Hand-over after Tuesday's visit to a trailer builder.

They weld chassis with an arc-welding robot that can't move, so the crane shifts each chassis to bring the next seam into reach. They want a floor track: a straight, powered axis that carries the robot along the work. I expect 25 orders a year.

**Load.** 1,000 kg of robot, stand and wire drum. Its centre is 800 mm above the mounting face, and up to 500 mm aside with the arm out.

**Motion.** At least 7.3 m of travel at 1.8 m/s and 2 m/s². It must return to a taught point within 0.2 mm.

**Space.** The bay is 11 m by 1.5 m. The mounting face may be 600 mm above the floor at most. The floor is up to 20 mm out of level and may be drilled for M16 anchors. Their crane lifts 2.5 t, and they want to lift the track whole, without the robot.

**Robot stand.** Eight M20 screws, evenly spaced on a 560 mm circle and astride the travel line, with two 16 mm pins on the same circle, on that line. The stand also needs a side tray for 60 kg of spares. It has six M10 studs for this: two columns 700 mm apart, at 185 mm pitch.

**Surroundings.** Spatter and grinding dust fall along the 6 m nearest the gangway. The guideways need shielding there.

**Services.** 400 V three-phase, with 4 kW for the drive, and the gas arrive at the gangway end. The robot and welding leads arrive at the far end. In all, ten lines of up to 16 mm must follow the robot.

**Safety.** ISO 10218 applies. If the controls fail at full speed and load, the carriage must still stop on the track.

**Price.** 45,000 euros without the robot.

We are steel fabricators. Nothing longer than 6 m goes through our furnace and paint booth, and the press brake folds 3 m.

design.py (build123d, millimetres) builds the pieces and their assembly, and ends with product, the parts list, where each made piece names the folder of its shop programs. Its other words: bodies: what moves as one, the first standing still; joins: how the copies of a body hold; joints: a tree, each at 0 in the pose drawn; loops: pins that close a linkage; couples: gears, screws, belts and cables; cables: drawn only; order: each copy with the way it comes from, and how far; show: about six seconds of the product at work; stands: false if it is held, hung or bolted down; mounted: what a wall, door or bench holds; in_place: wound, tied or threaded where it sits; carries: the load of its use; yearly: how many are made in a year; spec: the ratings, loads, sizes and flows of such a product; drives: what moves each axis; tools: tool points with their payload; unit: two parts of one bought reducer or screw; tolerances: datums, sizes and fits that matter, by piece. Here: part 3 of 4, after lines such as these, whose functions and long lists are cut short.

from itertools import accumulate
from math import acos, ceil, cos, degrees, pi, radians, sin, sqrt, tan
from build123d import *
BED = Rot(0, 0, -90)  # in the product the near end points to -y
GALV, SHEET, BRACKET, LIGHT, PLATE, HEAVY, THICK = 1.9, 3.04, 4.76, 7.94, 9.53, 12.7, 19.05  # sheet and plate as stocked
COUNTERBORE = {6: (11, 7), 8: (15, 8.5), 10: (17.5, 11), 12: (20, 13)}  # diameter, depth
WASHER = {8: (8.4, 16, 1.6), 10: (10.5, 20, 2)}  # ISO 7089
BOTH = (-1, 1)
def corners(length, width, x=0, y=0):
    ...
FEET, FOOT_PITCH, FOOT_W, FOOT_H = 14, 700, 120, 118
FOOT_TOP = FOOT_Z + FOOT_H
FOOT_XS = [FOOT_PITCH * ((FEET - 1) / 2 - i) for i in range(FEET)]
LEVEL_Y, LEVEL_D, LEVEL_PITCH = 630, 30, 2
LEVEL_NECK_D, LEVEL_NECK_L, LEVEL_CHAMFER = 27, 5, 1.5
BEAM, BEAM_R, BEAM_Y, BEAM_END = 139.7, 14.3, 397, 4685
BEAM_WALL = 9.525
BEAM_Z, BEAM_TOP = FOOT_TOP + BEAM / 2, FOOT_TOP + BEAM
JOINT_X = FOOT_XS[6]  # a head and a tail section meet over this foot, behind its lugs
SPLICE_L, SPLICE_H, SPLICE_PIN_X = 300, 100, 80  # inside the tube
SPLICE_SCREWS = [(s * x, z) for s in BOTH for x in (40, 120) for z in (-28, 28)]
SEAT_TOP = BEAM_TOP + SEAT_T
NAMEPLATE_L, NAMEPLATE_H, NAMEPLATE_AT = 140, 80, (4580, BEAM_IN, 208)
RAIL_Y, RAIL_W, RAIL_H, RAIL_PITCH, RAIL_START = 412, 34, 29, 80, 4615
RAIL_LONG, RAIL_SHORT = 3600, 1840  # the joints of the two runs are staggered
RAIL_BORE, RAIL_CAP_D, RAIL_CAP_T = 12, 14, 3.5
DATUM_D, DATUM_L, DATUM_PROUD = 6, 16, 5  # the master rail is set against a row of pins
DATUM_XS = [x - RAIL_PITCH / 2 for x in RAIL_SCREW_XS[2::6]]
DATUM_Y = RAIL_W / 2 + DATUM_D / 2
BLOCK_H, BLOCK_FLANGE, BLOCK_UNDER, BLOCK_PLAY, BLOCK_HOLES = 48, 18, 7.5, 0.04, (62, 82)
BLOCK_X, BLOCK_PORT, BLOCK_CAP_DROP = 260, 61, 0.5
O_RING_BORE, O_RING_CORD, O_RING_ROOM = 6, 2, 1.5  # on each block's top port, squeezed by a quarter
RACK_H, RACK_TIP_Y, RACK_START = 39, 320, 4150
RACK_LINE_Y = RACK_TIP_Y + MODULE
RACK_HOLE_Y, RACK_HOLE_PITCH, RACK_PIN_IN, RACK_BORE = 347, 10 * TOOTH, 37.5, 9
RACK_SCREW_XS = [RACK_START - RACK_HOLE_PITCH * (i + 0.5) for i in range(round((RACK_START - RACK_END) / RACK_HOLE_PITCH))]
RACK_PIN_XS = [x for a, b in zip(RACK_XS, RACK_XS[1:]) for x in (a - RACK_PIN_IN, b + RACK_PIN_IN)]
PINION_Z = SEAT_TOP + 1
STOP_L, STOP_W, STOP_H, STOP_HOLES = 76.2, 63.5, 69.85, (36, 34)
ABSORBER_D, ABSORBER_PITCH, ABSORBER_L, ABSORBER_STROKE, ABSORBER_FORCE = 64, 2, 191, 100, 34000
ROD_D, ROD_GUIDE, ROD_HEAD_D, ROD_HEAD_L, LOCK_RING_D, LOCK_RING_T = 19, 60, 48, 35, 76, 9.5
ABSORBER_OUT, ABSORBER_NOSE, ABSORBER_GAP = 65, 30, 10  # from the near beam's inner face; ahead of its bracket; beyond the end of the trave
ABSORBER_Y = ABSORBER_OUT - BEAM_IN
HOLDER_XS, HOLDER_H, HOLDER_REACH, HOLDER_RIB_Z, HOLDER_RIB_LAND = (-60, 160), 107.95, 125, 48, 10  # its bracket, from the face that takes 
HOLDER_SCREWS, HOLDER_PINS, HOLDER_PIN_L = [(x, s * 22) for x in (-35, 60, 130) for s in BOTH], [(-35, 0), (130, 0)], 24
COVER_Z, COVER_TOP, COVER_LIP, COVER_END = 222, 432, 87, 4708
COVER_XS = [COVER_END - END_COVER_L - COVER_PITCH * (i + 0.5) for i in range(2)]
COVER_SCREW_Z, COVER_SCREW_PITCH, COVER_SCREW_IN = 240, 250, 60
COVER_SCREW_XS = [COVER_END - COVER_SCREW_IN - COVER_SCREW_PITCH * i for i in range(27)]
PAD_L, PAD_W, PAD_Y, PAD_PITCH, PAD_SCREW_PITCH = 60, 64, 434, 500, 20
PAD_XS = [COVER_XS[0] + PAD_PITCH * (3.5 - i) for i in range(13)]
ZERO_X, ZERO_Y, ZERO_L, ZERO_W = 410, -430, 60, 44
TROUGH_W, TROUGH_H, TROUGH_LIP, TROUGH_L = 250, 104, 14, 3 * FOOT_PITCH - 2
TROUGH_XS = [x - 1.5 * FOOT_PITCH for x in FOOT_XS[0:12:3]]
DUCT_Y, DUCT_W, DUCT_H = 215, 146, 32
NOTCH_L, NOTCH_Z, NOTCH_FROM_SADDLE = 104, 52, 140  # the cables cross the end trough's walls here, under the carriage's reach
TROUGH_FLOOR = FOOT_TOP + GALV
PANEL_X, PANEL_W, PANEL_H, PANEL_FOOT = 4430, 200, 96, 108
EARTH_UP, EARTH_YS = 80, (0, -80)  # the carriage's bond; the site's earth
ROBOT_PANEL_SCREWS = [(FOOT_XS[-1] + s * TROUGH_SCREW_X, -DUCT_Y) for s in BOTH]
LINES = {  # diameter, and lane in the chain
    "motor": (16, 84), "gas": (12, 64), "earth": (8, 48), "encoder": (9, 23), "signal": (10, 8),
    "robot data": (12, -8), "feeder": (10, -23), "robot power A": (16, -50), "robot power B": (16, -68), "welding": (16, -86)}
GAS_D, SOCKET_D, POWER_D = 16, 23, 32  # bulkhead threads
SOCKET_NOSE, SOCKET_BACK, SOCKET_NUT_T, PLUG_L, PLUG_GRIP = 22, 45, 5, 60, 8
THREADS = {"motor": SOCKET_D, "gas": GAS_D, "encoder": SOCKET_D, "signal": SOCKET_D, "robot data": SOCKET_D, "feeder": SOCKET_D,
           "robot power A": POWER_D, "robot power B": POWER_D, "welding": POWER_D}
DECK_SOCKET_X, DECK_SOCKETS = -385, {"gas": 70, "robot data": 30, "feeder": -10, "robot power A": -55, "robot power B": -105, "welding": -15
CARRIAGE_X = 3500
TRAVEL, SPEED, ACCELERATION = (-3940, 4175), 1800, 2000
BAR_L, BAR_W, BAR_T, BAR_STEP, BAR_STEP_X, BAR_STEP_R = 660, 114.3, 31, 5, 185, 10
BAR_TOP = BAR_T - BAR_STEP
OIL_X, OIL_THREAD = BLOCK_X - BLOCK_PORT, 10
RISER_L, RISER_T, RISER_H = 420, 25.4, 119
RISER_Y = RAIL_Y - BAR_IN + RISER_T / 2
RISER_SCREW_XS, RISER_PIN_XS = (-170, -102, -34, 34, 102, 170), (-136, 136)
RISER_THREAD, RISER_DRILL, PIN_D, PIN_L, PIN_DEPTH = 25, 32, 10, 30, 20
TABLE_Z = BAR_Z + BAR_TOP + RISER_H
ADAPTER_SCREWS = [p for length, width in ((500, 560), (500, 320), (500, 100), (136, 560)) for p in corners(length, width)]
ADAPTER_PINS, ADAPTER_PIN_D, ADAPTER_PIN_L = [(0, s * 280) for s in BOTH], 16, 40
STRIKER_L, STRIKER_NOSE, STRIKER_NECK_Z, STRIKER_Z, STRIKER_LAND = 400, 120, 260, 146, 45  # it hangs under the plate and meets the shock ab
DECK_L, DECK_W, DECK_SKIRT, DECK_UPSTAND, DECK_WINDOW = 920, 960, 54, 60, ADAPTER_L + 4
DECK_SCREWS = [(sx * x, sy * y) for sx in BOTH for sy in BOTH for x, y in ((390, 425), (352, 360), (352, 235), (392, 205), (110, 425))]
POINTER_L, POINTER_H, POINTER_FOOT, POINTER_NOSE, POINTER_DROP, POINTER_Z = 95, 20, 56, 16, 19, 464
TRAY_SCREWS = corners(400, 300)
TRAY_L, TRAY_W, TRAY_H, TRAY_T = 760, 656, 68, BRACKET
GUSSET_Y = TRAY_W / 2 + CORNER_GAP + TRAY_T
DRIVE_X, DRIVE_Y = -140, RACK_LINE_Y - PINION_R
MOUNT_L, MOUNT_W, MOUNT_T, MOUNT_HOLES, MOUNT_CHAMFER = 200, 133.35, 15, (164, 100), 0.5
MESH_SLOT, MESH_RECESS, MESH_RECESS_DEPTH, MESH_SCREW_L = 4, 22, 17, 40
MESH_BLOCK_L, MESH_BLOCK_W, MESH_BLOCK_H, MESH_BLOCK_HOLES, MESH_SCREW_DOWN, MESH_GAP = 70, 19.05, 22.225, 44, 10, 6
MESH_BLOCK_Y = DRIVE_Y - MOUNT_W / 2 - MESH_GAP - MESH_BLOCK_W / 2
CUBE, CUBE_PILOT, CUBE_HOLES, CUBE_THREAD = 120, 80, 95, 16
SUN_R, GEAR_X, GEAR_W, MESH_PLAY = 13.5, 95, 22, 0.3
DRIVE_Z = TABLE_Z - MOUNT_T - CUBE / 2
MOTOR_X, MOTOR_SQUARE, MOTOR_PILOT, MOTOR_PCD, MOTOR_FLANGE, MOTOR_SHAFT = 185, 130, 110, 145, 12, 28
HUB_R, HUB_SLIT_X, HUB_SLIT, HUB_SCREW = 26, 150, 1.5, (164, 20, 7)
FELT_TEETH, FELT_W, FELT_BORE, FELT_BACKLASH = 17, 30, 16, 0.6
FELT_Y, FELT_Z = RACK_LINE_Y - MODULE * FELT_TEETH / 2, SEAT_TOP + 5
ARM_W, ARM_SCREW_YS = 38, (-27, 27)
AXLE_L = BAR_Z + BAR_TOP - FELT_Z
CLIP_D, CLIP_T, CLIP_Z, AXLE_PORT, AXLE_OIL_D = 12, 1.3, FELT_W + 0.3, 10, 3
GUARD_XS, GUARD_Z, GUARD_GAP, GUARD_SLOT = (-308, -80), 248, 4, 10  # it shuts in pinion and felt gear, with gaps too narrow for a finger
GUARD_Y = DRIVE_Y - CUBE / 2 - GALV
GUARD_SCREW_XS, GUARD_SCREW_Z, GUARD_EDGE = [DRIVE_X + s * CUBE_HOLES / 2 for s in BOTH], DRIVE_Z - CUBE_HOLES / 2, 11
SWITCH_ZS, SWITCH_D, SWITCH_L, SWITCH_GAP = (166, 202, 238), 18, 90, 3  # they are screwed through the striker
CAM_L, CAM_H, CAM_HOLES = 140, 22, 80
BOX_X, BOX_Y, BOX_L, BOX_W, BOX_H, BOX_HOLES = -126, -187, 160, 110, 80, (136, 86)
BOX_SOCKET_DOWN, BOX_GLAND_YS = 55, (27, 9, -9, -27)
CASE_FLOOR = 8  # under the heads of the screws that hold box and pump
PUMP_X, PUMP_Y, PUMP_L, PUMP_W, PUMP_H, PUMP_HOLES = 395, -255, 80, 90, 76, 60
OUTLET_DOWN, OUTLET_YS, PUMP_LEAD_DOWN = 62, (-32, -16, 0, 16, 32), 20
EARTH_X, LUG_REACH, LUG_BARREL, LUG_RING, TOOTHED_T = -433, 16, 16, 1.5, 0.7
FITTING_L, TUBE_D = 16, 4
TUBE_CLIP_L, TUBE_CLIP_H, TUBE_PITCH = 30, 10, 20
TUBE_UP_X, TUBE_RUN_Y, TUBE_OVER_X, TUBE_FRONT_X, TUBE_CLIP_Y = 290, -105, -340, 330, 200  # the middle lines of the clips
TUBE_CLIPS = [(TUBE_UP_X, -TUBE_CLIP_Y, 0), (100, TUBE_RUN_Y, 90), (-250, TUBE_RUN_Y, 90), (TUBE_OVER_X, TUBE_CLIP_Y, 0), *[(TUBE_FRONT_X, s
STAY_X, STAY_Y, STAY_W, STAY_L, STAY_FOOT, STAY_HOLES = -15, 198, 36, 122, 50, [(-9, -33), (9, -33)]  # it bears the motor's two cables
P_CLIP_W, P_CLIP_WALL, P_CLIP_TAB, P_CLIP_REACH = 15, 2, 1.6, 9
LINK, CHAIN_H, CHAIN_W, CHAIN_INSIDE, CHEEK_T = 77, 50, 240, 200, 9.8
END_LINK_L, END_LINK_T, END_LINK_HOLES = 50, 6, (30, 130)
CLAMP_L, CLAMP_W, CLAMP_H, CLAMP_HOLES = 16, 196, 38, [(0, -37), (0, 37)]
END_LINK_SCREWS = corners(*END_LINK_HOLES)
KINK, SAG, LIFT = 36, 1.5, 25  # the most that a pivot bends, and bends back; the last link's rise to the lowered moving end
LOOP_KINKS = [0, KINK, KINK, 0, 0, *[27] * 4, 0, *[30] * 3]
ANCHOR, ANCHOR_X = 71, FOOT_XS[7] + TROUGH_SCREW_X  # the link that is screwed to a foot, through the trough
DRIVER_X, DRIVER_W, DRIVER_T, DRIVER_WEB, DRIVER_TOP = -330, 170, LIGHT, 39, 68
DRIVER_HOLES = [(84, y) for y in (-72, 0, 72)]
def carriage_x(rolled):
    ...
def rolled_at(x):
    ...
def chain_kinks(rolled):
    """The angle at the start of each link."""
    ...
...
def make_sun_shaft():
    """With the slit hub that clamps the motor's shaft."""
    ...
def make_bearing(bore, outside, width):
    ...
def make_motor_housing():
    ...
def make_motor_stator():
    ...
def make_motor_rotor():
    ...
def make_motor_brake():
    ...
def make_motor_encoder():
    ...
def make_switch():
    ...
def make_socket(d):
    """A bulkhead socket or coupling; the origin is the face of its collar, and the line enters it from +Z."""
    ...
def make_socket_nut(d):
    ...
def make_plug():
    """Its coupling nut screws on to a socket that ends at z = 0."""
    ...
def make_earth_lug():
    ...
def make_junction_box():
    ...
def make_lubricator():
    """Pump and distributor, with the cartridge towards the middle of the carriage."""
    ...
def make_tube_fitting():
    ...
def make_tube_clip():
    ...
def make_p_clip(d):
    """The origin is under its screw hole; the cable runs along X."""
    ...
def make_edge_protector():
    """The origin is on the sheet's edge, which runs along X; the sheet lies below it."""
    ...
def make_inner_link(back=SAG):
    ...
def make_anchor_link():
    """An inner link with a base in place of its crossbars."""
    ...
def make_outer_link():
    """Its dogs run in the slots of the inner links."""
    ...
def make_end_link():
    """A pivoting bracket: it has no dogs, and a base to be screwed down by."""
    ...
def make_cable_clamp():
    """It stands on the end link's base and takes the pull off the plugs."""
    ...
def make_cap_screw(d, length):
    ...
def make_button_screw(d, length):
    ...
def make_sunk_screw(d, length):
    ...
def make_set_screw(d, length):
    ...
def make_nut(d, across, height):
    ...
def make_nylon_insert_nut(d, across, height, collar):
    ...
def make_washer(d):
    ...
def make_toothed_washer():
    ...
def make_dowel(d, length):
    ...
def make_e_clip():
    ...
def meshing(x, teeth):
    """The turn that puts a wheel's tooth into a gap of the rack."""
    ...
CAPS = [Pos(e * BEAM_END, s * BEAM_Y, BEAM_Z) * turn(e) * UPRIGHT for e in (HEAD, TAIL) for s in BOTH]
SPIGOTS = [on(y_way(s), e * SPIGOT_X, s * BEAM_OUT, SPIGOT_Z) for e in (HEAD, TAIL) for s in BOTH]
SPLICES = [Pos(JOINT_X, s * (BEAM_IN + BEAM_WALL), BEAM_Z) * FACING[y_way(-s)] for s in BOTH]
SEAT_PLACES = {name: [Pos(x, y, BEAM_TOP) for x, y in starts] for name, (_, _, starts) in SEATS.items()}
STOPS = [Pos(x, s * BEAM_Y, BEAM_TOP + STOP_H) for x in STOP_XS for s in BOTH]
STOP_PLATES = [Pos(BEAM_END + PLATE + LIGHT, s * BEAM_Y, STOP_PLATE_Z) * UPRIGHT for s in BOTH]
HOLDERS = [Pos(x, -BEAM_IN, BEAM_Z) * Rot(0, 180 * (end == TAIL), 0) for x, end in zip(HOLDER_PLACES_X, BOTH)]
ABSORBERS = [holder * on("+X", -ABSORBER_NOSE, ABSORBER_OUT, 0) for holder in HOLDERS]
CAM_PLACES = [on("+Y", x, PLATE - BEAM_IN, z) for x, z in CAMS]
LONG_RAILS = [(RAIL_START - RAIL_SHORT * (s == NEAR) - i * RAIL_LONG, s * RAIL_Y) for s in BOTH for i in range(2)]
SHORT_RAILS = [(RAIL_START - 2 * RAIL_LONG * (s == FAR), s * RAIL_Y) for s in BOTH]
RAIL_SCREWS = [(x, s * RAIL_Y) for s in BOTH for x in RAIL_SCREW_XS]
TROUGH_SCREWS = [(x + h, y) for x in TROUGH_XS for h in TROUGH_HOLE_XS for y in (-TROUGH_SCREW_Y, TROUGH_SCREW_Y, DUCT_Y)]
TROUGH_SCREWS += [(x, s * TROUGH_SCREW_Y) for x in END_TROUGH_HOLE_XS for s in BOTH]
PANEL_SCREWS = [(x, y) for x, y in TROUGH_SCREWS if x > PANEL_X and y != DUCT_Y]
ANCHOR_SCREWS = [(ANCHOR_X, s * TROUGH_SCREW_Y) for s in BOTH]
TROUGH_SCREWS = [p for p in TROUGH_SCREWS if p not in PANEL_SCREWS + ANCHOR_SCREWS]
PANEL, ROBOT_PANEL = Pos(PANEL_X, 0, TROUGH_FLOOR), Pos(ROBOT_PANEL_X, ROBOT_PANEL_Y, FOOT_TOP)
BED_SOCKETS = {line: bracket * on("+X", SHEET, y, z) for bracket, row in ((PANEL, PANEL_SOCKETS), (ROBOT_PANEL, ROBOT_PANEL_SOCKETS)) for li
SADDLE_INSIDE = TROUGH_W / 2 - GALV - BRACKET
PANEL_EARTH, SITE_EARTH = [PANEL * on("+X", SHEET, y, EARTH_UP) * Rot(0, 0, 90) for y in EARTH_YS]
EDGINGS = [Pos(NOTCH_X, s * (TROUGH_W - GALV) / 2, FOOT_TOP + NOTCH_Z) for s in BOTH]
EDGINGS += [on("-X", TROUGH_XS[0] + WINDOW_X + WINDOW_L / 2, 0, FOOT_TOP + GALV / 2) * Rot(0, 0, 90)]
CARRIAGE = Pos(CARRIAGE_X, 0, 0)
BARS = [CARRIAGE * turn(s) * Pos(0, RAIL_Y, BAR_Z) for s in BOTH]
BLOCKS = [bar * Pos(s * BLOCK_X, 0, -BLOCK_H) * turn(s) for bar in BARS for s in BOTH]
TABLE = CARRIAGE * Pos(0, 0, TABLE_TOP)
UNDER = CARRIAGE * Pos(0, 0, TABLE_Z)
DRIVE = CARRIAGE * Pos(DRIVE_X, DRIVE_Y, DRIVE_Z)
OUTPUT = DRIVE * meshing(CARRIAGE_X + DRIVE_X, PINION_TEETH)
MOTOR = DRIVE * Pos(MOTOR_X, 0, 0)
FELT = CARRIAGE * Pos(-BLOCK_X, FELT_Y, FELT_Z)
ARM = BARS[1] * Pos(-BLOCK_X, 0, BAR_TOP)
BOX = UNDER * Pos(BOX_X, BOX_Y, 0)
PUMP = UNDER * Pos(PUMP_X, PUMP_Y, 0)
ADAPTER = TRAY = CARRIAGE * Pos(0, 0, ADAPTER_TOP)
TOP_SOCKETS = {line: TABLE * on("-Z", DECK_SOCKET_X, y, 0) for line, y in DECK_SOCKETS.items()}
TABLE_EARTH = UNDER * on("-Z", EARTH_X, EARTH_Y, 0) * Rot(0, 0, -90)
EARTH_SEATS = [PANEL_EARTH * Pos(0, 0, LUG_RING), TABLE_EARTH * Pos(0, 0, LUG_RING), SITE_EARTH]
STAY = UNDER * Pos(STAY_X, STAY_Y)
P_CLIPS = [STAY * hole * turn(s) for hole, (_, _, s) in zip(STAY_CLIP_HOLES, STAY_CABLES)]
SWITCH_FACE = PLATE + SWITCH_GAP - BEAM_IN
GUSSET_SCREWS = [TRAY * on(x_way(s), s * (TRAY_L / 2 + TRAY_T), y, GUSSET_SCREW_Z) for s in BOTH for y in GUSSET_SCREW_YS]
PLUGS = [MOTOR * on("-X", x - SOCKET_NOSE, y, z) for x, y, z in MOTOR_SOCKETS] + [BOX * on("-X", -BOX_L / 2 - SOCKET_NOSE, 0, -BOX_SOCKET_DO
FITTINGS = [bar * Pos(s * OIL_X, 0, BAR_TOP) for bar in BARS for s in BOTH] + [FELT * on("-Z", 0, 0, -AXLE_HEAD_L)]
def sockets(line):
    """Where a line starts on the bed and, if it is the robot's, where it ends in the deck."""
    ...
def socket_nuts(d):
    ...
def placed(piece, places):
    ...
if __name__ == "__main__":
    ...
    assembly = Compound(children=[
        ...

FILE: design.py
        BED * Pos(JOINT_X, -BEAM_Y, BEAM_Z) * make_near_tail_beam(),  # Near tail beam-1
        BED * Pos(JOINT_X, BEAM_Y, BEAM_Z) * make_far_head_beam(),  # Far head beam-1
        BED * Pos(JOINT_X, BEAM_Y, BEAM_Z) * make_far_tail_beam(),  # Far tail beam-1
        *placed(make_beam_cap(), CAPS),  # Beam cap
        *placed(make_lifting_spigot(), SPIGOTS),  # Lifting spigot
        *placed(make_splice_plate(), SPLICES),  # Splice plate
        *placed(make_sunk_screw(10, 25), [splice * Pos(x, y, BEAM_WALL) for splice in SPLICES for x, y in SPLICE_SCREWS]),  # Splice screw
        *placed(make_dowel(PIN_D, 20), [splice * Pos(s * SPLICE_PIN_X, 0, BEAM_WALL - 20) for splice in SPLICES for s in BOTH]),  # Splice dowel
        *placed(make_rail_seat(), SEAT_PLACES["Rail seat"]),  # Rail seat
        *placed(make_rail_end_seat(), SEAT_PLACES["Rail end seat"]),  # Rail end seat
        *placed(make_rail_tail_seat(), SEAT_PLACES["Rail tail seat"]),  # Rail tail seat
        *placed(make_rack_seat(), SEAT_PLACES["Rack seat"]),  # Rack seat
        *placed(make_rack_head_seat(), SEAT_PLACES["Rack head seat"]),  # Rack head seat
        *placed(make_rack_tail_seat(), SEAT_PLACES["Rack tail seat"]),  # Rack tail seat
        *placed(make_dowel(DATUM_D, DATUM_L), [Pos(x, RAIL_Y + DATUM_Y, SEAT_TOP + DATUM_PROUD - DATUM_L) for x in DATUM_XS]),  # Datum pin
        *placed(make_rail(RAIL_LONG), [Pos(x, y, SEAT_TOP) for x, y in LONG_RAILS]),  # Long rail
        *placed(make_rail(RAIL_SHORT), [Pos(x, y, SEAT_TOP) for x, y in SHORT_RAILS]),  # Short rail
        *placed(make_cap_screw(8, 25), [Pos(x, y, SEAT_TOP + RAIL_H - RAIL_BORE) for x, y in RAIL_SCREWS]),  # Rail screw
        *placed(make_rail_cap(), [Pos(x, y, SEAT_TOP + RAIL_H) for x, y in RAIL_SCREWS]),  # Rail cap
        BED * Pos(RACK_START, RACK_LINE_Y, SEAT_TOP) * make_rack_set(),  # Rack-1
        *placed(make_cap_screw(8, 40), [Pos(x, RACK_HOLE_Y, SEAT_TOP + RACK_H - RACK_BORE) for x in RACK_SCREW_XS]),  # Rack screw
        *placed(make_dowel(8, 50), [Pos(x, RACK_HOLE_Y, SEAT_TOP + RACK_H - 50) for x in RACK_PIN_XS]),  # Rack dowel
        *placed(make_stop_block(), STOPS),  # Stop block
        *placed(make_cap_screw(12, 70), [stop * Pos(x, y, -COUNTERBORE[12][1]) for stop in STOPS for x, y in corners(*STOP_HOLES)]),  # Stop screw
        *placed(make_stop_plate(), STOP_PLATES),  # Stop plate
        *placed(make_sunk_screw(10, 20), [plate * Pos(x, y) for plate in STOP_PLATES for x, y in STOP_PLATE_HOLES]),  # Stop plate screw
        *placed(make_absorber_base(), HOLDERS),  # Absorber base
        *placed(make_absorber_holder(), HOLDERS),  # Absorber holder
        *placed(make_absorber_rib(), [holder * Pos(0, 0, s * HOLDER_RIB_Z) for holder in HOLDERS for s in BOTH]),  # Absorber rib
        *placed(make_cap_screw(12, 25), [holder * on("+Y", x, HEAVY, z) for holder in HOLDERS for x, z in HOLDER_SCREWS]),  # Absorber base screw
        *placed(make_dowel(PIN_D, HOLDER_PIN_L), [holder * on("-Y", x, HEAVY, z) for holder in HOLDERS for x, z in HOLDER_PINS]),  # Absorber base dowel

        *placed(make_absorber_body(), ABSORBERS),  # Absorber body
        *placed(make_absorber_rod(), ABSORBERS),  # Absorber rod
        *placed(make_lock_ring(), [absorber * Pos(0, 0, ABSORBER_NOSE + z) for absorber in ABSORBERS for z in (-LOCK_RING_T, THICK)]),  # Absorber lock ring
        *placed(make_switch_cam(), CAM_PLACES),  # Switch cam
        *placed(make_sunk_screw(6, 20), [cam * Pos(s * CAM_HOLES / 2, 0) for cam in CAM_PLACES for s in BOTH]),  # Cam screw
        BED * on("-Y", *NAMEPLATE_AT) * make_rating_plate(),  # Rating plate-1
        *placed(make_near_cover(), [Pos(x, -COVER_Y, COVER_Z) for x in COVER_XS]),  # Near cover
        *placed(make_far_cover(), [Pos(x, COVER_Y, COVER_Z) for x in COVER_XS]),  # Far cover
        BED * Pos(END_COVER[0], -COVER_Y, COVER_Z) * make_near_end_cover(),  # Near end cover-1
        BED * Pos(END_COVER[0], COVER_Y, COVER_Z) * make_far_end_cover(),  # Far end cover-1
        *placed(make_button_screw(8, 12), [on(y_way(s), x, s * COVER_Y, COVER_SCREW_Z) for s in BOTH for x in COVER_SCREW_XS]),  # Cover screw
        *placed(make_cover_pad(), [Pos(x, PAD_Y, COVER_TOP) for x in PAD_XS]),  # Cover pad
        *placed(make_button_screw(5, 8), [Pos(x, PAD_Y + s * PAD_SCREW_PITCH / 2, COVER_TOP + SHEET) for x in PAD_XS for s in BOTH]),  # Pad screw
        BED * Pos(ZERO_X, ZERO_Y, COVER_TOP) * make_zero_mark(),  # Zero mark-1
        *placed(make_trough(), [Pos(x, 0, FOOT_TOP) for x in TROUGH_XS]),  # Trough
        BED * Pos(END_TROUGH_MIDDLE, 0, FOOT_TOP) * make_end_trough(),  # End trough-1
        *placed(make_cable_duct(), [Pos(x, DUCT_Y, FOOT_TOP) for x in TROUGH_XS]),  # Cable duct
        *placed(make_button_screw(6, 12), [Pos(x, y, TROUGH_FLOOR) for x, y in TROUGH_SCREWS]),  # Trough screw
        BED * PANEL * make_connector_bracket(),  # Connector bracket-1
        *placed(make_button_screw(6, 16), [Pos(x, y, TROUGH_FLOOR + SHEET) for x, y in PANEL_SCREWS]),  # Connector bracket screw
        BED * ROBOT_PANEL * make_robot_bracket(),  # Robot bracket-1
        *placed(make_button_screw(6, 12), [Pos(x, y, FOOT_TOP + SHEET) for x, y in ROBOT_PANEL_SCREWS]),  # Robot bracket screw
        *placed(make_socket(SOCKET_D), sockets("motor")),  # Motor socket
        *placed(make_socket(SOCKET_D), sockets("encoder")),  # Encoder socket
        *placed(make_socket(SOCKET_D), sockets("signal")),  # Signal socket
        *placed(make_socket(GAS_D), sockets("gas")),  # Gas coupling
        *placed(make_socket(SOCKET_D), sockets("robot data")),  # Robot data socket
        *placed(make_socket(SOCKET_D), sockets("feeder")),  # Feeder socket
        *placed(make_socket(POWER_D), sockets("robot power A")),  # Robot power socket A
        *placed(make_socket(POWER_D), sockets("robot power B")),  # Robot power socket B
        *placed(make_socket(POWER_D), sockets("welding")),  # Welding socket
        *placed(make_socket_nut(GAS_D), socket_nuts(GAS_D)),  # Coupling nut
        *placed(make_socket_nut(SOCKET_D), socket_nuts(SOCKET_D)),  # Socket nut
        *placed(make_socket_nut(POWER_D), socket_nuts(POWER_D)),  # Power socket nut
        *placed(make_earth_lug(), [PANEL_EARTH, TABLE_EARTH]),  # Earth lug
        *placed(make_toothed_washer(), EARTH_SEATS),  # Toothed washer
        *placed(make_button_screw(6, 12), [place * Pos(0, 0, TOOTHED_T) for place in EARTH_SEATS]),  # Earth screw
        *placed(make_nut(6, 10, 5.2), [PANEL * on("-X", 0, y, EARTH_UP) for y in EARTH_YS]),  # Earth nut
        *placed(make_edge_protector(), EDGINGS),  # Edge protector
        BED * SADDLE * make_chain_saddle(),  # Chain saddle-1
        *placed(make_button_screw(6, 16), [on(y_way(s), p.X, s * TROUGH_W / 2, p.Z) for s in BOTH for p in SADDLE_SCREWS]),  # Saddle screw
        *placed(make_loop_former(), [SADDLE * on("-Y", 0, y, 0) for y in (LIGHT - SADDLE_INSIDE, SADDLE_INSIDE)]),  # Loop former
        *placed(make_button_screw(6, 12), [on(y_way(s), p.X, s * (TROUGH_W / 2 - GALV), p.Z) for s in BOTH for p in FORMER_SCREWS]),  # Former screw
        *placed(make_inner_link(), [LINKS[k] for k in INNER]),  # Inner link
        *placed(make_inner_link(KINK), LINKS[FIRST_REVERSE::2]),  # Reverse link
        BED * LINKS[ANCHOR] * make_anchor_link(),  # Anchor link-1
        *placed(make_button_screw(6, 20), [Pos(x, y, TROUGH_FLOOR + END_LINK_T) for x, y in ANCHOR_SCREWS]),  # Anchor screw
        *placed(make_outer_link(), LINKS[2:-1:2]),  # Outer link
        *placed(make_end_link(), END_LINKS),  # End link
        *placed(make_button_screw(6, 14), [face * Pos(x, y) for face in END_SCREW_SEATS for x, y in END_LINK_SCREWS]),  # End link screw
        *placed(make_cable_clamp(), END_LINKS),  # Cable clamp
        *placed(make_cap_screw(6, 45), [face * Pos(x, y) for face in END_SCREW_SEATS for x, y in CLAMP_HOLES]),  # Clamp screw
        *placed(make_guide_block(), BLOCKS),  # Guide block
        *placed(make_o_ring(), [block * Pos(-BLOCK_PORT, 0, BLOCK_H - O_RING_ROOM / 2) for block in BLOCKS]),  # Port O-ring
        *placed(make_bogie_bar(), BARS),  # Bogie bar
        *placed(make_cap_screw(10, 40), [bar * Pos(x, y, BAR_TOP) for bar in BARS for x, y in BAR_BLOCK_HOLES]),  # Block screw
        *placed(make_tube_fitting(), FITTINGS),  # Tube fitting
        *placed(make_riser(), [bar * Pos(0, BAR_RISER_Y, BAR_TOP + RISER_H / 2) for bar in BARS]),  # Riser
        *placed(make_cap_screw(12, 35), [bar * on("-Z", x, BAR_RISER_Y, COUNTERBORE[12][1] - BAR_STEP) for bar in BARS for x in RISER_SCREW_XS]),  # Bar screw
        *placed(make_dowel(PIN_D, PIN_L), [bar * on("-Z", x, BAR_RISER_Y, BAR_TOP + PIN_L / 2) for bar in BARS for x in RISER_PIN_XS]),  # Bar dowel
        *placed(make_dowel(PIN_D, PIN_L), [UNDER * Pos(x, y, -PIN_L / 2) for x, y in TABLE_PIN_HOLES]),  # Plate dowel
        BED * TABLE * make_carriage_plate(),  # Carriage plate-1
        *placed(make_cap_screw(12, 35), [TABLE * Pos(x, y, -COUNTERBORE[12][1]) for x, y in TABLE_RISER_HOLES]),  # Plate screw
        BED * UNDER * Pos(0, ABSORBER_Y) * make_striker(),  # Striker-1
        *placed(make_cap_screw(10, 40), [TABLE * Pos(x, y, -COUNTERBORE[10][1]) for x, y in TABLE_STRIKER_HOLES]),  # Striker screw
        *placed(make_dowel(PIN_D, PIN_L), [UNDER * Pos(x, y, -PIN_L / 2) for x, y in TABLE_STRIKER_PINS]),  # Striker dowel
        BED * ADAPTER * make_adapter_plate(),  # Adapter plate-1
        *placed(make_cap_screw(12, 30), [ADAPTER * Pos(x, y, -COUNTERBORE[12][1]) for x, y in ADAPTER_SCREWS]),  # Adapter screw
        *placed(make_dowel(ADAPTER_PIN_D, ADAPTER_PIN_L), [TABLE * Pos(x, y, -ADAPTER_PIN_L / 2) for x, y in ADAPTER_PINS]),  # Adapter dowel
        BED * UNDER * Pos(DRIVE_X, DRIVE_Y) * make_reducer_seat(),  # Reducer seat-1
        *placed(make_washer(10), [TABLE * Pos(x, y, -MESH_RECESS_DEPTH) for x, y in TABLE_MESH_SLOTS]),  # Seat washer
        *placed(make_cap_screw(10, 25), [TABLE * Pos(x, y, WASHER[10][2] - MESH_RECESS_DEPTH) for x, y in TABLE_MESH_SLOTS]),  # Seat screw
        BED * UNDER * Pos(DRIVE_X, MESH_BLOCK_Y) * make_mesh_block(),  # Mesh block-1
        *placed(make_cap_screw(8, 40), [UNDER * on("-Z", x, y, -MESH_BLOCK_H) for x, y in TABLE_MESH_HOLES]),  # Mesh block screw
        BED * UNDER * on("-Y", DRIVE_X, DRIVE_Y - MOUNT_W / 2 - MESH_SCREW_L, -MESH_SCREW_DOWN) * make_set_screw(8, MESH_SCREW_L),  # Mesh screw-1
        BED * UNDER * on("-Y", DRIVE_X, MESH_BLOCK_Y - MESH_BLOCK_W / 2, -MESH_SCREW_DOWN) * make_nut(8, 13, 6.8),  # Mesh nut-1
        BED * DRIVE * make_reducer_housing(),  # Reducer housing-1
        *placed(make_cap_screw(8, 20), [UNDER * Pos(x, y, -COUNTERBORE[8][1]) for x, y in corners(CUBE_HOLES, CUBE_HOLES, DRIVE_X, DRIVE_Y)]),  # Reducer screw
        BED * OUTPUT * make_output_shaft(),  # Output shaft-1
        *placed(make_bearing(40, 68, 19), [DRIVE * Pos(0, 0, z) for z in (-64, 39)]),  # Output bearing
        BED * DRIVE * make_planet_carrier(),  # Planet carrier-1
        BED * DRIVE * on("+X", 60, 0, 0) * make_bearing(30, 62, 24),  # Carrier bearing-1
        *placed(make_planet(), [DRIVE * Rot(120 * i, 0, 0) * Pos(0, 2 * SUN_R, 0) for i in range(3)]),  # Planet
        BED * DRIVE * HUB_TURN * make_sun_shaft(),  # Sun shaft-1
        BED * DRIVE * HUB_TURN * Pos(HUB_SCREW) * make_cap_screw(6, 20),  # Hub screw-1
        BED * DRIVE * on("+X", 122, 0, 0) * make_bearing(30, 55, 13),  # Sun bearing-1
        BED * OUTPUT * Pos(0, 0, PINION_Z - DRIVE_Z) * make_pinion(),  # Pinion-1
        BED * OUTPUT * on("-Z", 0, 0, PINION_Z - DRIVE_Z - 1) * make_shrink_disc(),  # Shrink disc-1
        BED * MOTOR * make_motor_housing(),  # Motor housing-1
        BED * MOTOR * make_motor_stator(),  # Motor stator-1
        BED * MOTOR * make_motor_rotor(),  # Motor rotor-1
        BED * MOTOR * on("+X", 4, 0, 0) * make_bearing(30, 62, 16),  # Motor front bearing-1
        BED * MOTOR * on("+X", 210, 0, 0) * make_bearing(25, 52, 15),  # Motor rear bearing-1
        BED * MOTOR * make_motor_brake(),  # Motor brake-1
        BED * MOTOR * make_motor_encoder(),  # Motor encoder-1
        *placed(make_cap_screw(8, 25), [MOTOR * on("+X", MOTOR_FLANGE, y, z) for y, z in MOTOR_HOLES]),  # Motor screw
        BED * ARM * make_felt_arm(),  # Felt arm-1
        *placed(make_cap_screw(8, 20), [ARM * Pos(0, y, LIGHT) for y in ARM_SCREW_YS]),  # Arm screw
        BED * FELT * make_felt_axle(),  # Felt axle-1
        BED * FELT * meshing(CARRIAGE_X - BLOCK_X, FELT_TEETH) * make_felt_gear(),  # Felt gear-1
        BED * FELT * Pos(0, 0, CLIP_Z) * make_e_clip(),  # Felt clip-1
        BED * FELT * Pos(0, 0, AXLE_L + LIGHT) * make_nylon_insert_nut(12, 18, 10.8, 14.4),  # Axle nut-1
        BED * CARRIAGE * Pos(0, 0, GUARD_Z) * make_pinion_guard(),  # Pinion guard-1
        *placed(make_button_screw(8, 12), [CARRIAGE * on("-Y", x, GUARD_Y, GUARD_SCREW_Z) for x in GUARD_SCREW_XS]),  # Guard screw
        BED * PUMP * make_lubricator(),  # Lubricator-1
        BED * BOX * make_junction_box(),  # Junction box-1
        *placed(make_cap_screw(6, 20), [UNDER * on("-Z", x, y, -CASE_FLOOR) for x, y in TABLE_BOX_HOLES + TABLE_PUMP_HOLES]),  # Box screw
        *placed(make_tube_clip(), [UNDER * Pos(x, y) * Rot(0, 0, angle) for x, y, angle in TUBE_CLIPS]),  # Tube clip
        *placed(make_button_screw(5, 16), [UNDER * on("-Z", x, y, -TUBE_CLIP_H) for x, y in TABLE_CLIP_HOLES]),  # Tube clip screw
        BED * STAY * make_cable_stay(),  # Cable stay-1
        *placed(make_button_screw(6, 12), [UNDER * on("-Z", x, y, -BRACKET) for x, y in TABLE_STAY_HOLES]),  # Stay screw
        BED * P_CLIPS[0] * make_p_clip(STAY_CABLES[0][0]),  # Motor cable clip-1
        BED * P_CLIPS[1] * make_p_clip(STAY_CABLES[1][0]),  # Encoder cable clip-1
        *placed(make_button_screw(6, 8), [clip * Pos(0, 0, P_CLIP_TAB) for clip in P_CLIPS]),  # Cable clip screw
        BED * PLUGS[0] * make_plug(),  # Motor plug-1
        BED * PLUGS[1] * make_plug(),  # Encoder plug-1
        BED * PLUGS[2] * make_plug(),  # Signal plug-1
        *placed(make_switch(), [CARRIAGE * on("+Y", 0, SWITCH_FACE, z) for z in SWITCH_ZS]),  # Proximity switch
        *placed(make_nut(SWITCH_D, 24, 4), [UNDER * Pos(0, ABSORBER_Y) * hole for hole in STRIKER_SWITCH_HOLES]),  # Switch nut
        BED * UNDER * Pos(DRIVER_X, 0, -DRIVER_H) * make_chain_driver(),  # Chain driver-1
        *placed(make_cap_screw(6, 20), [UNDER * on("-Z", x, y, -DRIVER_T) for x, y in TABLE_DRIVER_HOLES]),  # Driver screw
        BED * TABLE * Pos(0, 0, SHEET) * make_deck(),  # Deck-1
        *placed(make_cap_screw(8, 20), [TABLE * Pos(x, y, SHEET) for x, y in DECK_SCREWS]),  # Deck screw, thread lock
        BED * CARRIAGE * Pos(DECK_L / 2, ZERO_Y, POINTER_Z) * make_zero_pointer(),  # Zero pointer-1
        *placed(make_button_screw(5, 16), [TABLE * Pos(BRACKET, 0, SHEET) * hole for hole in DECK_POINTER_HOLES]),  # Pointer screw
        *placed(make_nylon_insert_nut(5, 8, 4.7, 6.2), [TABLE * Pos(-SHEET, 0, SHEET) * hole * FACING["-Z"] for hole in DECK_POINTER_HOLES]),  # Pointer nut
        BED * TRAY * make_tray(),  # Tray-1
        *placed(make_cap_screw(10, 25), [TRAY * Pos(x, y, TRAY_T) for x, y in TRAY_SCREWS]),  # Tray screw
        BED * TRAY * Pos(TRAY_L / 2 + TRAY_T, GUSSET_Y) * make_front_gusset(),  # Front gusset-1
        BED * TRAY * Pos(-TRAY_L / 2 - TRAY_T, GUSSET_Y) * make_rear_gusset(),  # Rear gusset-1
        *placed(make_washer(8), GUSSET_SCREWS),  # Gusset washer
        *placed(make_cap_screw(8, 25), [screw * Pos(0, 0, WASHER[8][2]) for screw in GUSSET_SCREWS]),  # Gusset screw
        *placed(make_nylon_insert_nut(8, 13, 6.8, 9.2), [screw * on("-Z", 0, 0, -2 * TRAY_T) for screw in GUSSET_SCREWS]),  # Gusset nut
    ])


# ---- The product
def some(name, count, first=1):
    return [f"{name}-{i}" for i in range(first, first + count)]


def made(name, material, finish, **more):
    return name, {"folder": name.lower().replace(" ", "_"), "material": material, "finish": finish, **more}


def thread(male, d, pitch, start, end):
    return {"male": male, "d": d, "pitch": pitch, "from": list(start), "to": list(end)}


def bought(name, material, finish, grams, threads=()):
    return {"bought": name, "material": material, "finish": finish, "grams": grams, "threads": list(threads)}


def world(point):
    """A point or a direction of the bed's axes, in the product's."""
    return [round(v, 4) for v in (BED * Pos(point)).position]


def put(copies, way, travel):
    return {"put": [copies] if isinstance(copies, str) else copies, "from": world(way), "travel": travel}


def joint(name, kind, parent, child, at, axis, **more):
    return {"name": name, "type": kind, "on": parent, "moves": child, "at": world(at), "axis": world(axis), **more}


def tip(place, length):
    return (place * Pos(0, 0, length)).position


def aboard(x, y, z):
    return Vector(CARRIAGE_X + x, y, z)


# ---- The chain's links as bodies, and how they roll
ROLLING = range(FIRST_ROLLING, len(LINKS) - 1)
LINK_NAMES = ["Anchor link" if k == ANCHOR else "Outer link" if k % 2 == 0 else "Inner link" if k in INNER else "Reverse link" for k in range(1, len(LINKS) - 1)]
LINK_COPIES = ["End link-1", *[f"{name}-{LINK_NAMES[:i].count(name)}" for i, name in enumerate(LINK_NAMES, 1)], "End link-2"]
DRAWN_KINKS = chain_kinks(ROLLED)


def link_body(k):
    return f"chain link {k}" if k in ROLLING else "bed" if k < FIRST_ROLLING else "carriage"


def pivot(k):
    return (LINKS[k] * Pos(-LINK / 2, 0)).position


def chain_hinge(k):
    limits = (-KINK if k >= FIRST_REVERSE else -SAG if k > FIRST_ROLLING else 0, KINK)  # the trough keeps the first from bending back
    return joint(f"chain pivot {k}", "hinge", link_body(k - 1), link_body(k), pivot(k), NEARWARD, limp=True, range=[round(limit - DRAWN_KINKS[k], 3) for limit in limits])


def trip(start, end):
    low, high = sorted((rolled_at(start), rolled_at(end)))
    rolls = [low, *[half / 2 for half in range(ceil(2 * low), ceil(2 * high))], high][::1 if end > start else -1]
    moves, x = [], start
    for rolled in rolls[1:]:
        before, x, kinks = x, carriage_x(rolled), chain_kinks(rolled)
        speeds = [min(SPEED, sqrt(2 * ACCELERATION * min(abs(at - start), abs(end - at)))) for at in (before, x)]
        pivots = {f"chain pivot {k}": round(kinks[k] - DRAWN_KINKS[k], 3) for k in ROLLING[:-2]}
        moves.append({"move": {"travel": round(x - CARRIAGE_X, 3), **pivots}, "seconds": round(2 * abs(x - before) / sum(speeds), 3), "steady": True})
    return moves


CABLE_BEND = 3.1  # in diameters
OVER_WALL, RAMP, JOG_ZS = FOOT_TOP + NOTCH_Z + 12, 110, (305, 435)
UNDER_PLATE, UNDER_LIP = TABLE_Z - TUBE_CLIP_H / 2, COVER_TOP - 27


def course(body, points, radius):
    """A way through corners that are rounded to a radius."""
    points = [Vector(p) for p in points]
    legs = [(b - a).normalized() for a, b in zip(points, points[1:])]
    marks = [(points[0], legs[0])]
    for corner, before, after in zip(points[1:], legs, legs[1:]):
        reach = radius * tan(radians(before.get_angle(after)) / 2)
        marks += [(corner - before * reach, before), (corner + after * reach, after)]
    return [[body, world(p), world(way)] for p, way in [*marks, (points[-1], legs[-1])]]


def crossing(line):
    """Where a line passes the trough's notch; those of the outer lanes lie nearest the saddle."""
    return NOTCH_X + NOTCH_L / 2 - 6 - abs(LINES[line][1])


def into_chain(line, points):
    """On through the notch, and up into the chain's first link."""
    d, lane = LINES[line]
    first = (LINKS[0] * Pos(0, lane)).position
    return course("bed", [*points, (crossing(line), lane, OVER_WALL), (first.X, lane, OVER_WALL), first], CABLE_BEND * d)


def from_near_end(line, apex, duct_y):
    """From the connector bracket round into the duct, and along it."""
    start = barrel(PANEL_EARTH) if line == "earth" else tip(BED_SOCKETS[line], SOCKET_BACK)
    floor, cross = TROUGH_FLOOR + LINES[line][0] / 2 + 0.5, crossing(line)
    way = course("bed", [start, (apex, start.Y, start.Z), (apex, duct_y, floor), (PANEL_X, duct_y, floor)], 0.48 * (duct_y - start.Y))
    return way + into_chain(line, [(FOOT_XS[12], duct_y, floor), (cross + RAMP, duct_y, floor), (cross, duct_y, OVER_WALL)])


def from_far_end(line):
    """From the robot bracket; the lines of its upper row come down to the notch."""
    start, cross = tip(BED_SOCKETS[line], SOCKET_BACK), crossing(line)
    return into_chain(line, [start, (cross, start.Y, start.Z), *[(cross, -TROUGH_W / 2, OVER_WALL)] * (start.Z > OVER_WALL + 1)])


def through_chain(line, finish, way, end=None, back=None, stayed=False):
    """Through the chain, and round to its end on the carriage; without an end, up to its socket in the deck."""
    d, lane = LINES[line]
    in_link = [(link * Pos(0, lane)).position for link in LINKS]
    last = in_link[-1]
    way = way + [[link_body(k), world(in_link[k]), world(LINKS[k].x_axis.direction)] for k in [*range(1, len(LOOP_KINKS)), FIRST_ROLLING - 1, *ROLLING]]
    if end is None:
        end = tip(TOP_SOCKETS[line], SOCKET_BACK)
        turns = [(end.X, lane, last.Z), (end.X, lane, JOG_ZS[0]), (end.X, end.Y, JOG_ZS[1])]
    else:
        run_y = STAY_Y - P_CLIP_WALL - d / 2 if stayed else end.Y
        turns = [aboard(back, lane, last.Z), aboard(back, run_y, end.Z)] if back else [(end.X, lane, last.Z)]
        if abs(run_y - end.Y) > 0.1:
            turns += [aboard(STAY_X + STAY_W, run_y, end.Z), end - Vector(PLUG_L, 0, 0)]
    return {"d": d, "finish": finish, "through": way + course("carriage", [last, *turns, end], CABLE_BEND * d)}


def barrel(lug):
    return tip(lug * Pos(LUG_REACH, 0), LUG_BARREL)


def thin(finish, *points):
    return {"d": TUBE_D, "finish": finish, "through": course("carriage", points, TUBE_D * CABLE_BEND)}


def gland(k):
    return tip(BOX * on("+X", BOX_L / 2, BOX_GLAND_YS[k], -BOX_SOCKET_DOWN), FITTING_L)


def switch_lead(k):
    start, end = aboard(0, SWITCH_FACE + SWITCH_L, SWITCH_ZS[k]), gland(k)
    return thin("black rubber", start, (start.X, end.Y, start.Z), (start.X, end.Y, end.Z), end)


def pump_lead():
    start, end = tip(PUMP * on("-X", -PUMP_L / 2, OUTLET_YS[0], -PUMP_LEAD_DOWN), FITTING_L), gland(3)
    return thin("black rubber", start, aboard(STRIKER_L / 2 + 70, start.Y, start.Z), aboard(STRIKER_L / 2 + 20, end.Y, end.Z), end)

def oil_tubes():
    """To the four blocks and the felt gear; three of them cross over the chain, close under the plate."""
    outlets = [tip(PUMP * on("-X", -PUMP_L / 2, y, -OUTLET_DOWN), FITTING_L) for y in OUTLET_YS]
    ys, z, high, low = [p.Y for p in outlets], outlets[0].Z, UNDER_PLATE, UNDER_LIP
    beside_riser, under_felt, half = RISER_Y - 41, GUARD_Z - 20, TUBE_PITCH / 2
    outer, inner, front = TUBE_OVER_X - half, TUBE_OVER_X + half, TUBE_FRONT_X - half

    def round_the_chain(k, s):
        up, run = TUBE_UP_X + s * half, TUBE_RUN_Y + s * half
        return [(up, ys[k], z), (up, ys[k], high), (up, run, high), (TUBE_OVER_X + s * half, run, high)]

    ways = [
        (0, [(315, ys[0], z), (315, -RAIL_Y, z), (OIL_X, -RAIL_Y, z)]),
        (1, [(280, ys[1], z), (280, -beside_riser, z), (-250, -beside_riser, z), (-250, -RAIL_Y, z), (-OIL_X, -RAIL_Y, z)]),
        (2, [*round_the_chain(2, -1), (outer, RISER_Y, high), (outer, RISER_Y, low), (outer, RAIL_Y, low), (-OIL_X, RAIL_Y, low)]),
        (4, [*round_the_chain(3, 1), (inner, FELT_Y, high), (inner, FELT_Y, under_felt), (-BLOCK_X, FELT_Y, under_felt)]),
        (3, [(front, ys[4], z), (front, ys[4], high), (front, RISER_Y, high), (front, RISER_Y, low), (front, RAIL_Y, low), (OIL_X, RAIL_Y, low)]),
    ]
    return [thin("white plastic", start, *[aboard(*p) for p in way], tip(FITTINGS[k], FITTING_L)) for start, (k, way) in zip(outlets, ways)]


BLUE, ZINC, BLACK, BRIGHT = "#0a46b4 paint", "zinc steel", "blackened steel", "steel"
S235, S355, DC01, DX51D, FREE_CUTTING = "mild steel S235", "structural steel S355", "steel DC01", "galvanised steel DX51D", "free-cutting steel 11SMnPb30"
REDUCER = "bevel planetary reducer 8:1, size 120, 200 N m rated, 500 N m emergency stop"
SERVO = "AC servo motor 400 V 4 kW 3000 rpm 12.6 N m, with 24 V brake 20 N m and multi-turn absolute encoder"
CHAIN = "gliding energy chain, 200 x 32 inside, 240 x 50 outside, bend radius 125, pitch 77, with anchor link, reverse-bend links and pivoting steel end brackets"
ABSORBER = "hydraulic shock absorber M64 x 2, stroke 100, 3700 J, with return spring"
CONNECTORS = {  # name, and what is bought
    "motor": ("Motor socket", "M23 power bulkhead socket, 3 + PE + 4 poles, 630 V 30 A, IP67"),
    "gas": ("Gas coupling", "bulkhead quick coupling for shielding gas, M16 x 1.5, self-closing"),
    "encoder": ("Encoder socket", "M23 signal bulkhead socket, 17 poles, screened, 125 V 3.6 A, IP67"),
    "signal": ("Signal socket", "M23 signal bulkhead socket, 12 poles, 160 V 7 A, IP67"),
    "robot data": ("Robot data socket", "M23 signal bulkhead socket, 19 poles, screened, 125 V 3.6 A, IP67"),
    "feeder": ("Feeder socket", "M23 signal bulkhead socket, 9 poles, 160 V 10 A, IP67"),
    "robot power A": ("Robot power socket A", "M32 power bulkhead socket, 9 + PE poles, coding A, 630 V 30 A, IP67"),
    "robot power B": ("Robot power socket B", "M32 power bulkhead socket, 17 + PE poles, coding B, 630 V 16 A, IP67"),
    "welding": ("Welding socket", "insulated welding current socket, size 50-70 to EN 60974-12, M32, 400 A"),
}
PLUG_KINDS = {"Motor plug": "M23 power plug, 3 + PE + 4 poles, 630 V 30 A, IP67", "Encoder plug": "M23 signal plug, 17 poles, screened, 125 V 3.6 A, IP67",
              "Signal plug": "M23 signal plug, 12 poles, 160 V 7 A, IP67"}
NUT_NAMES = {GAS_D: "Coupling nut", SOCKET_D: "Socket nut", POWER_D: "Power socket nut"}
UPWARD, DOWNWARD, FORWARD, BACKWARD, FARWARD, NEARWARD = (0, 0, 1), (0, 0, -1), (1, 0, 0), (-1, 0, 0), (0, 1, 0), (0, -1, 0)
TOE_COUNT = 2 * FEET
BEAMS = ["Near head beam-1", "Far head beam-1", "Near tail beam-1", "Far tail beam-1"]
SEAT_BEAMS = {f"{name}-{i}": BEAMS[(y > 0) + 2 * (x < JOINT_X)] for name, (_, _, starts) in SEATS.items() for i, (x, y) in enumerate(starts, 1)}
RAILS = [(f"{name}-{i}", x, y, length) for name, starts, length in (("Long rail", LONG_RAILS, RAIL_LONG), ("Short rail", SHORT_RAILS, RAIL_SHORT)) for i, (x, y) in enumerate(starts, 1)]
REDUCER_PARTS = ["Reducer housing-1", "Output shaft-1", *some("Output bearing", 2), "Planet carrier-1", "Carrier bearing-1", *some("Planet", 3), "Sun shaft-1", "Sun bearing-1"]
MOTOR_PARTS = [f"Motor {name}-1" for name in ("housing", "stator", "rotor", "front bearing", "rear bearing", "brake", "encoder")]
TURNING = {
    "pinion": ["Output shaft-1", "Pinion-1", "Shrink disc-1"],
    "planet carrier": ["Planet carrier-1", *some("Planet", 3)],
    "rotor": ["Motor rotor-1", "Sun shaft-1", "Hub screw-1"],
    "felt gear": ["Felt gear-1"],
}


def sides(name, count, each=1):
    """The copies on the near side, and those on the far side."""
    return [[c for i, c in enumerate(some(name, count)) if i // each % 2 == k] for k in (0, 1)]


def from_sides(name, count, each, travel, outward=1):
    return [put(copies, (0, s * outward, 0), travel) for s, copies in zip(BOTH, sides(name, count, each))]


def seat_under(x, y):
    return next(f"{name}-{i}" for name, (length, width, starts) in SEATS.items() for i, (start, middle) in enumerate(starts, 1) if 0 < x - start < length and abs(y - middle) < width / 2)


def weld_beam(k):
    """The rail's seats are welded along both edges before the rack's seats stand in the torch's way."""
    rows = [[seat_ for seat_, beam_ in SEAT_BEAMS.items() if beam_ == BEAMS[k] and seat_.startswith(kind)] for kind in ("Rail", "Rack")]
    steps = [{"put": [BEAMS[k]]}, put(f"Beam cap-{k + 1}", FORWARD if k < 2 else BACKWARD, 30), put(f"Lifting spigot-{k + 1}", (NEARWARD, FARWARD)[k % 2], 30), *[put(row, UPWARD, 30) for row in rows if row]]
    return {"group": f"section {k + 1}", "steps": steps}


def splice_screw_step(k, end):
    """The screws of a splice plate in the head section (1) or in the tail section (-1)."""
    screws = some("Splice screw", len(SPLICE_SCREWS), len(SPLICE_SCREWS) * k + 1)
    return put([name for name, (x, _) in zip(screws, SPLICE_SCREWS) if x * end > 0], (FARWARD, NEARWARD)[k], 30)


def absorber_steps(k, inward, outward):
    i = k + 1
    return [
        {"group": f"absorber bracket {i}", "steps": [{"put": [f"Absorber base-{i}"]}, put(f"Absorber holder-{i}", FARWARD, 20), put(some("Absorber rib", 2, 2 * k + 1), FARWARD, 130)]},
        put(f"@absorber bracket {i}", FARWARD, 30),
        put(some("Absorber base screw", len(HOLDER_SCREWS), len(HOLDER_SCREWS) * k + 1), FARWARD, 130),
        put(some("Absorber base dowel", 2, 2 * k + 1), FARWARD, 130),
        put([f"Absorber body-{i}", f"Absorber rod-{i}"], inward, ABSORBER_L + 40),
        put(f"Absorber lock ring-{2 * k + 1}", inward, ABSORBER_L),
        put(f"Absorber lock ring-{2 * k + 2}", outward, ABSORBER_L - ABSORBER_NOSE),
    ]


def socket_steps(lines, top, way, other_way):
    """Each socket goes through its sheet, and its nut follows from the other side."""
    nuts = [*BED_SOCKETS, *TOP_SOCKETS]
    steps = []
    for line in lines:
        upto = nuts[:nuts.index(line, top * len(BED_SOCKETS)) + 1]
        steps += [put(f"{CONNECTORS[line][0]}-{1 + top}", way, 30), put(f"{NUT_NAMES[THREADS[line]]}-{sum(THREADS[n] == THREADS[line] for n in upto)}", other_way, 30)]
    return steps


DRIVE_STEPS = [
    {"put": REDUCER_PARTS},
    put("Pinion-1", DOWNWARD, 80),
    put("Shrink disc-1", DOWNWARD, 30),
    put(MOTOR_PARTS, FORWARD, 60),
    put(some("Motor screw", 4), FORWARD, 30),
    put("Hub screw-1", DOWNWARD, 90),
    put("Reducer seat-1", UPWARD, 20),
    put(some("Reducer screw", 4), UPWARD, 30),
]
FELT_STEPS = [
    {"put": ["Felt axle-1"]},
    put("Felt gear-1", UPWARD, 110),
    put("Felt clip-1", BACKWARD, 30),
    put("Tube fitting-5", DOWNWARD, 15),
    put("Felt arm-1", UPWARD, 40),
    put("Axle nut-1", UPWARD, 30),
]
BOGIE_STEPS = [[
    {"put": [f"Bogie bar-{k + 1}"]},
    put(f"Riser-{k + 1}", UPWARD, 30),
    put(some("Bar dowel", 2, 2 * k + 1), DOWNWARD, 60),
    put(some("Bar screw", 6, 6 * k + 1), DOWNWARD, 50),
    *[{"group": f"block {i}", "steps": [{"put": [f"Guide block-{i}"]}, put(f"Port O-ring-{i}", UPWARD, 10)]} for i in (2 * k + 1, 2 * k + 2)],
    put([f"@block {2 * k + i}" for i in (1, 2)], DOWNWARD, 20),
    put(some("Block screw", 8, 8 * k + 1), UPWARD, 50),
    put(some("Tube fitting", 2, 2 * k + 1), UPWARD, 15),
] for k in (0, 1)]
PLATE_STEPS = [
    {"put": ["Carriage plate-1"]},
    put(some("Tube clip", len(TUBE_CLIPS)), DOWNWARD, 15),
    put(some("Tube clip screw", len(TUBE_CLIPS)), DOWNWARD, 25),
    {"group": "drive", "steps": DRIVE_STEPS},
    put("@drive", DOWNWARD, 30),
    put(some("Seat washer", 4), UPWARD, 30),
    put(some("Seat screw", 4), UPWARD, 40),
    put("Mesh block-1", DOWNWARD, 150),
    put(some("Mesh block screw", 2), DOWNWARD, 150),
    put("Mesh screw-1", NEARWARD, 50),
    put("Mesh nut-1", NEARWARD, 25),
    put(["Junction box-1", "Lubricator-1"], DOWNWARD, 40),
    put(some("Box screw", 6), DOWNWARD, 100),
    put("Cable stay-1", DOWNWARD, 30),
    put(some("Stay screw", 2), DOWNWARD, 20),
    put(["Motor cable clip-1", "Encoder cable clip-1"], NEARWARD, 20),
    put(some("Cable clip screw", 2), NEARWARD, 20),
    {"group": "striker", "steps": [{"put": ["Striker-1"]}, put(some("Proximity switch", 3), NEARWARD, 100), put(some("Switch nut", 3), FARWARD, 50)]},
    put("@striker", DOWNWARD, 30),
    put(some("Striker screw", 6), UPWARD, 60),
    put(some("Striker dowel", 2), UPWARD, 50),
    put("Chain driver-1", DOWNWARD, 30),
    put(some("Driver screw", len(DRIVER_HOLES)), DOWNWARD, 30),
    put("Earth lug-2", DOWNWARD, 20),
    put("Toothed washer-2", DOWNWARD, 20),
    put("Earth screw-2", DOWNWARD, 20),
    put([f"{name}-1" for name in PLUG_KINDS], BACKWARD, 15),
]
# The plate comes down on to the riser's two dowels, with the drive backed off in its slots; then the mesh is set.
# The chain's end is lifted to the driver, and screwed to it from above, through the plate's rear window
CARRIAGE_STEPS = [
    *[{"group": f"bogie {k + 1}", "steps": steps} for k, steps in enumerate(BOGIE_STEPS)],
    put(["@bogie 1", "@bogie 2"], FORWARD, 1600),
    {"group": "felt wheel", "steps": FELT_STEPS},
    put("@felt wheel", UPWARD, 120),
    put(some("Arm screw", 2), UPWARD, 30),
    put(some("Plate dowel", 2), UPWARD, 30),
    put("Cable clamp-2", BACKWARD, 80),
    {"group": "plate", "steps": PLATE_STEPS},
    put("@plate", UPWARD, 380),
    put(some("Plate screw", len(TABLE_RISER_HOLES)), UPWARD, 50),
    put(some("End link screw", 4, 5), UPWARD, 260),
    put(some("Clamp screw", 2, 3), UPWARD, 300),
    {"put": ["Pinion guard-1"], "path": [world(move) for move in ((0, -70, 0), (0, 0, -84), (-700, 0, 0), (0, 0, 400))]},
    put(some("Guard screw", 2), NEARWARD, 20),
]
TOP_STEPS = [
    put(some("Adapter dowel", 2), UPWARD, 30),
    put("Adapter plate-1", UPWARD, 40),
    put(some("Adapter screw", len(ADAPTER_SCREWS)), UPWARD, 50),
    {"group": "deck", "steps": [{"put": ["Deck-1"]}, *socket_steps(DECK_SOCKETS, True, DOWNWARD, UPWARD)]},
    put("@deck", UPWARD, 100),
    put(some("Deck screw, thread lock", len(DECK_SCREWS)), UPWARD, 30),
    put("Zero pointer-1", FORWARD, 20),
    put(some("Pointer screw", 2), FORWARD, 20),
    put(some("Pointer nut", 2), BACKWARD, 15),
    put("Tray-1", UPWARD, 30),
    put(some("Tray screw", 4), UPWARD, 70),
    *[step for k, name, way in ((0, "Rear gusset-1", BACKWARD), (1, "Front gusset-1", FORWARD)) for step in (
        put(name, UPWARD, 80), put(some("Gusset washer", 4, 4 * k + 1), way, 10), put(some("Gusset screw", 4, 4 * k + 1), way, 35),
        put(some("Gusset nut", 4, 4 * k + 1), [-v for v in way], 20))],
]


def listed(steps):
    return [c for step in steps for c in (listed(step["steps"]) if "group" in step else step["put"]) if not c.startswith("@")]


def foot_steps(i):
    toes = (2 * i + 1, 2 * i + 2)
    return [{"put": [f"Foot sole-{i + 1}"]}, put(f"Foot web-{i + 1}", UPWARD, 20), put(f"Foot flange-{i + 1}", UPWARD, 20),
            *[step for toe, s in zip(toes, BOTH) for step in (put(f"Foot end-{toe}", (0, s, 0), 130), put(some("Toe gusset", 2, 2 * toe - 1), (0, s, 0), 130))]]


product = {
    "name": "Robot linear track, floor mounted seventh axis",
    "yearly": 25,
    "pieces": {
        **dict([made("Foot sole", S235, BLUE, threads=[thread(False, LEVEL_D, LEVEL_PITCH, (0, s * LEVEL_Y, 0), (0, s * LEVEL_Y, HEAVY)) for s in BOTH])]),
        **dict(made(name, S235, BLUE) for name in ("Foot web", "Foot flange", "Foot end", "Toe gusset", "Lug", "Lug rib", "Beam cap", "Absorber base", "Absorber rib", "Tray", "Front gusset", "Rear gusset")),
        **dict(made(name[:-2], S355, BLUE) for name in BEAMS),
        **dict(made(name, S355, "#3c4046 paint") for name in SEATS),
        **dict(made(name, S355, BLUE) for name in ("Bogie bar", "Riser", "Carriage plate", "Adapter plate", "Striker", "Absorber holder", "Lifting spigot")),
        **dict(made(name, DC01, BLUE) for name in ("Near cover", "Far cover", "Near end cover", "Far end cover", "Deck")),
        **dict(made(name, DX51D, ZINC) for name in ("Trough", "End trough", "Cable duct", "Connector bracket", "Robot bracket", "Pinion guard")),
        **dict(made(name, S235, ZINC) for name in ("Switch cam", "Felt arm", "Chain saddle", "Chain driver", "Cable stay", "Zero pointer")),
        **dict(made(name, S235, BLACK) for name in ("Splice plate", "Stop plate", "Cover pad", "Loop former", "Reducer seat", "Mesh block")),
        **dict([made("Levelling screw", FREE_CUTTING, ZINC, threads=[thread(True, LEVEL_D, LEVEL_PITCH, (0, 0, 0), (0, 0, LEVEL_SHANK - LEVEL_NECK_L))])]),
        **dict(made(name, "aluminium 5052-H32", "aluminium") for name in ("Rating plate", "Zero mark")),
        **dict([made("Stop block", S235, BRIGHT), made("Felt axle", FREE_CUTTING, ZINC)]),
        "Long rail": bought(f"profile rail size 35, {RAIL_LONG} long", "steel", BRIGHT, 22700),
        "Short rail": bought(f"profile rail size 35, {RAIL_SHORT} long", "steel", BRIGHT, 11600),
        "Rail cap": bought("bolt cap for a size 35 rail", "acetal (POM)", "black plastic", 0.5),
        "Guide block": bought("flanged ball guide block size 35, long, with end seals", "steel", BRIGHT, 2060,
                              [thread(False, 10, 1.5, (x, y, BLOCK_H), (x, y, BLOCK_H - BLOCK_FLANGE)) for x, y in corners(*BLOCK_HOLES)]),
        # nine lengths, set one after the other; here they are one piece
        "Rack": bought("matched set of gear racks, module 4, hardened and ground: eight of 80 teeth and one of 40", "steel", BLACK, 87300),
        "Pinion": bought("pinion for a shrink disc, module 4, 24 teeth, bore 32, case hardened, teeth ground to quality 6", "steel", BRIGHT, 2100),
        "Shrink disc": bought("shrink disc 44 x 80, clamping ring with seven M6 screws, 620 N m on a shaft of 32", "steel", BLACK, 570),
        "Felt gear": bought("felt lubricating gear module 4, 17 teeth", "felt", "#d8c48a felt", 45),
        "Absorber body": bought(ABSORBER, "steel", BLACK, 3000, [thread(True, ABSORBER_D, ABSORBER_PITCH, (0, 0, 0), (0, 0, ABSORBER_L))]),
        "Absorber rod": bought(ABSORBER, "steel", "chrome", 700),
        "Absorber lock ring": bought("lock ring M64 x 2", "steel", BLACK, 95, [thread(False, ABSORBER_D, ABSORBER_PITCH, (0, 0, 0), (0, 0, LOCK_RING_T))]),
        "Reducer housing": bought(REDUCER, "aluminium", "dark grey paint", 6500,
                                  [thread(False, 8, 1.25, (x, y, CUBE / 2), (x, y, CUBE / 2 - CUBE_THREAD)) for x, y in corners(CUBE_HOLES, CUBE_HOLES)]
                                  + [thread(False, 8, 1.25, (MOTOR_X, y, z), (MOTOR_X - CUBE_THREAD, y, z)) for y, z in MOTOR_HOLES]
                                  + [thread(False, 8, 1.25, (x, -CUBE / 2, z), (x, CUBE_THREAD - CUBE / 2, z)) for x, z in CUBE_SIDE_HOLES]),
        "Output shaft": bought(REDUCER, "steel", BRIGHT, 2550),
        **{name: bought(REDUCER, "steel", BRIGHT, grams) for name, grams in (("Output bearing", 280), ("Planet carrier", 700), ("Carrier bearing", 300), ("Planet", 75), ("Sun bearing", 115))},
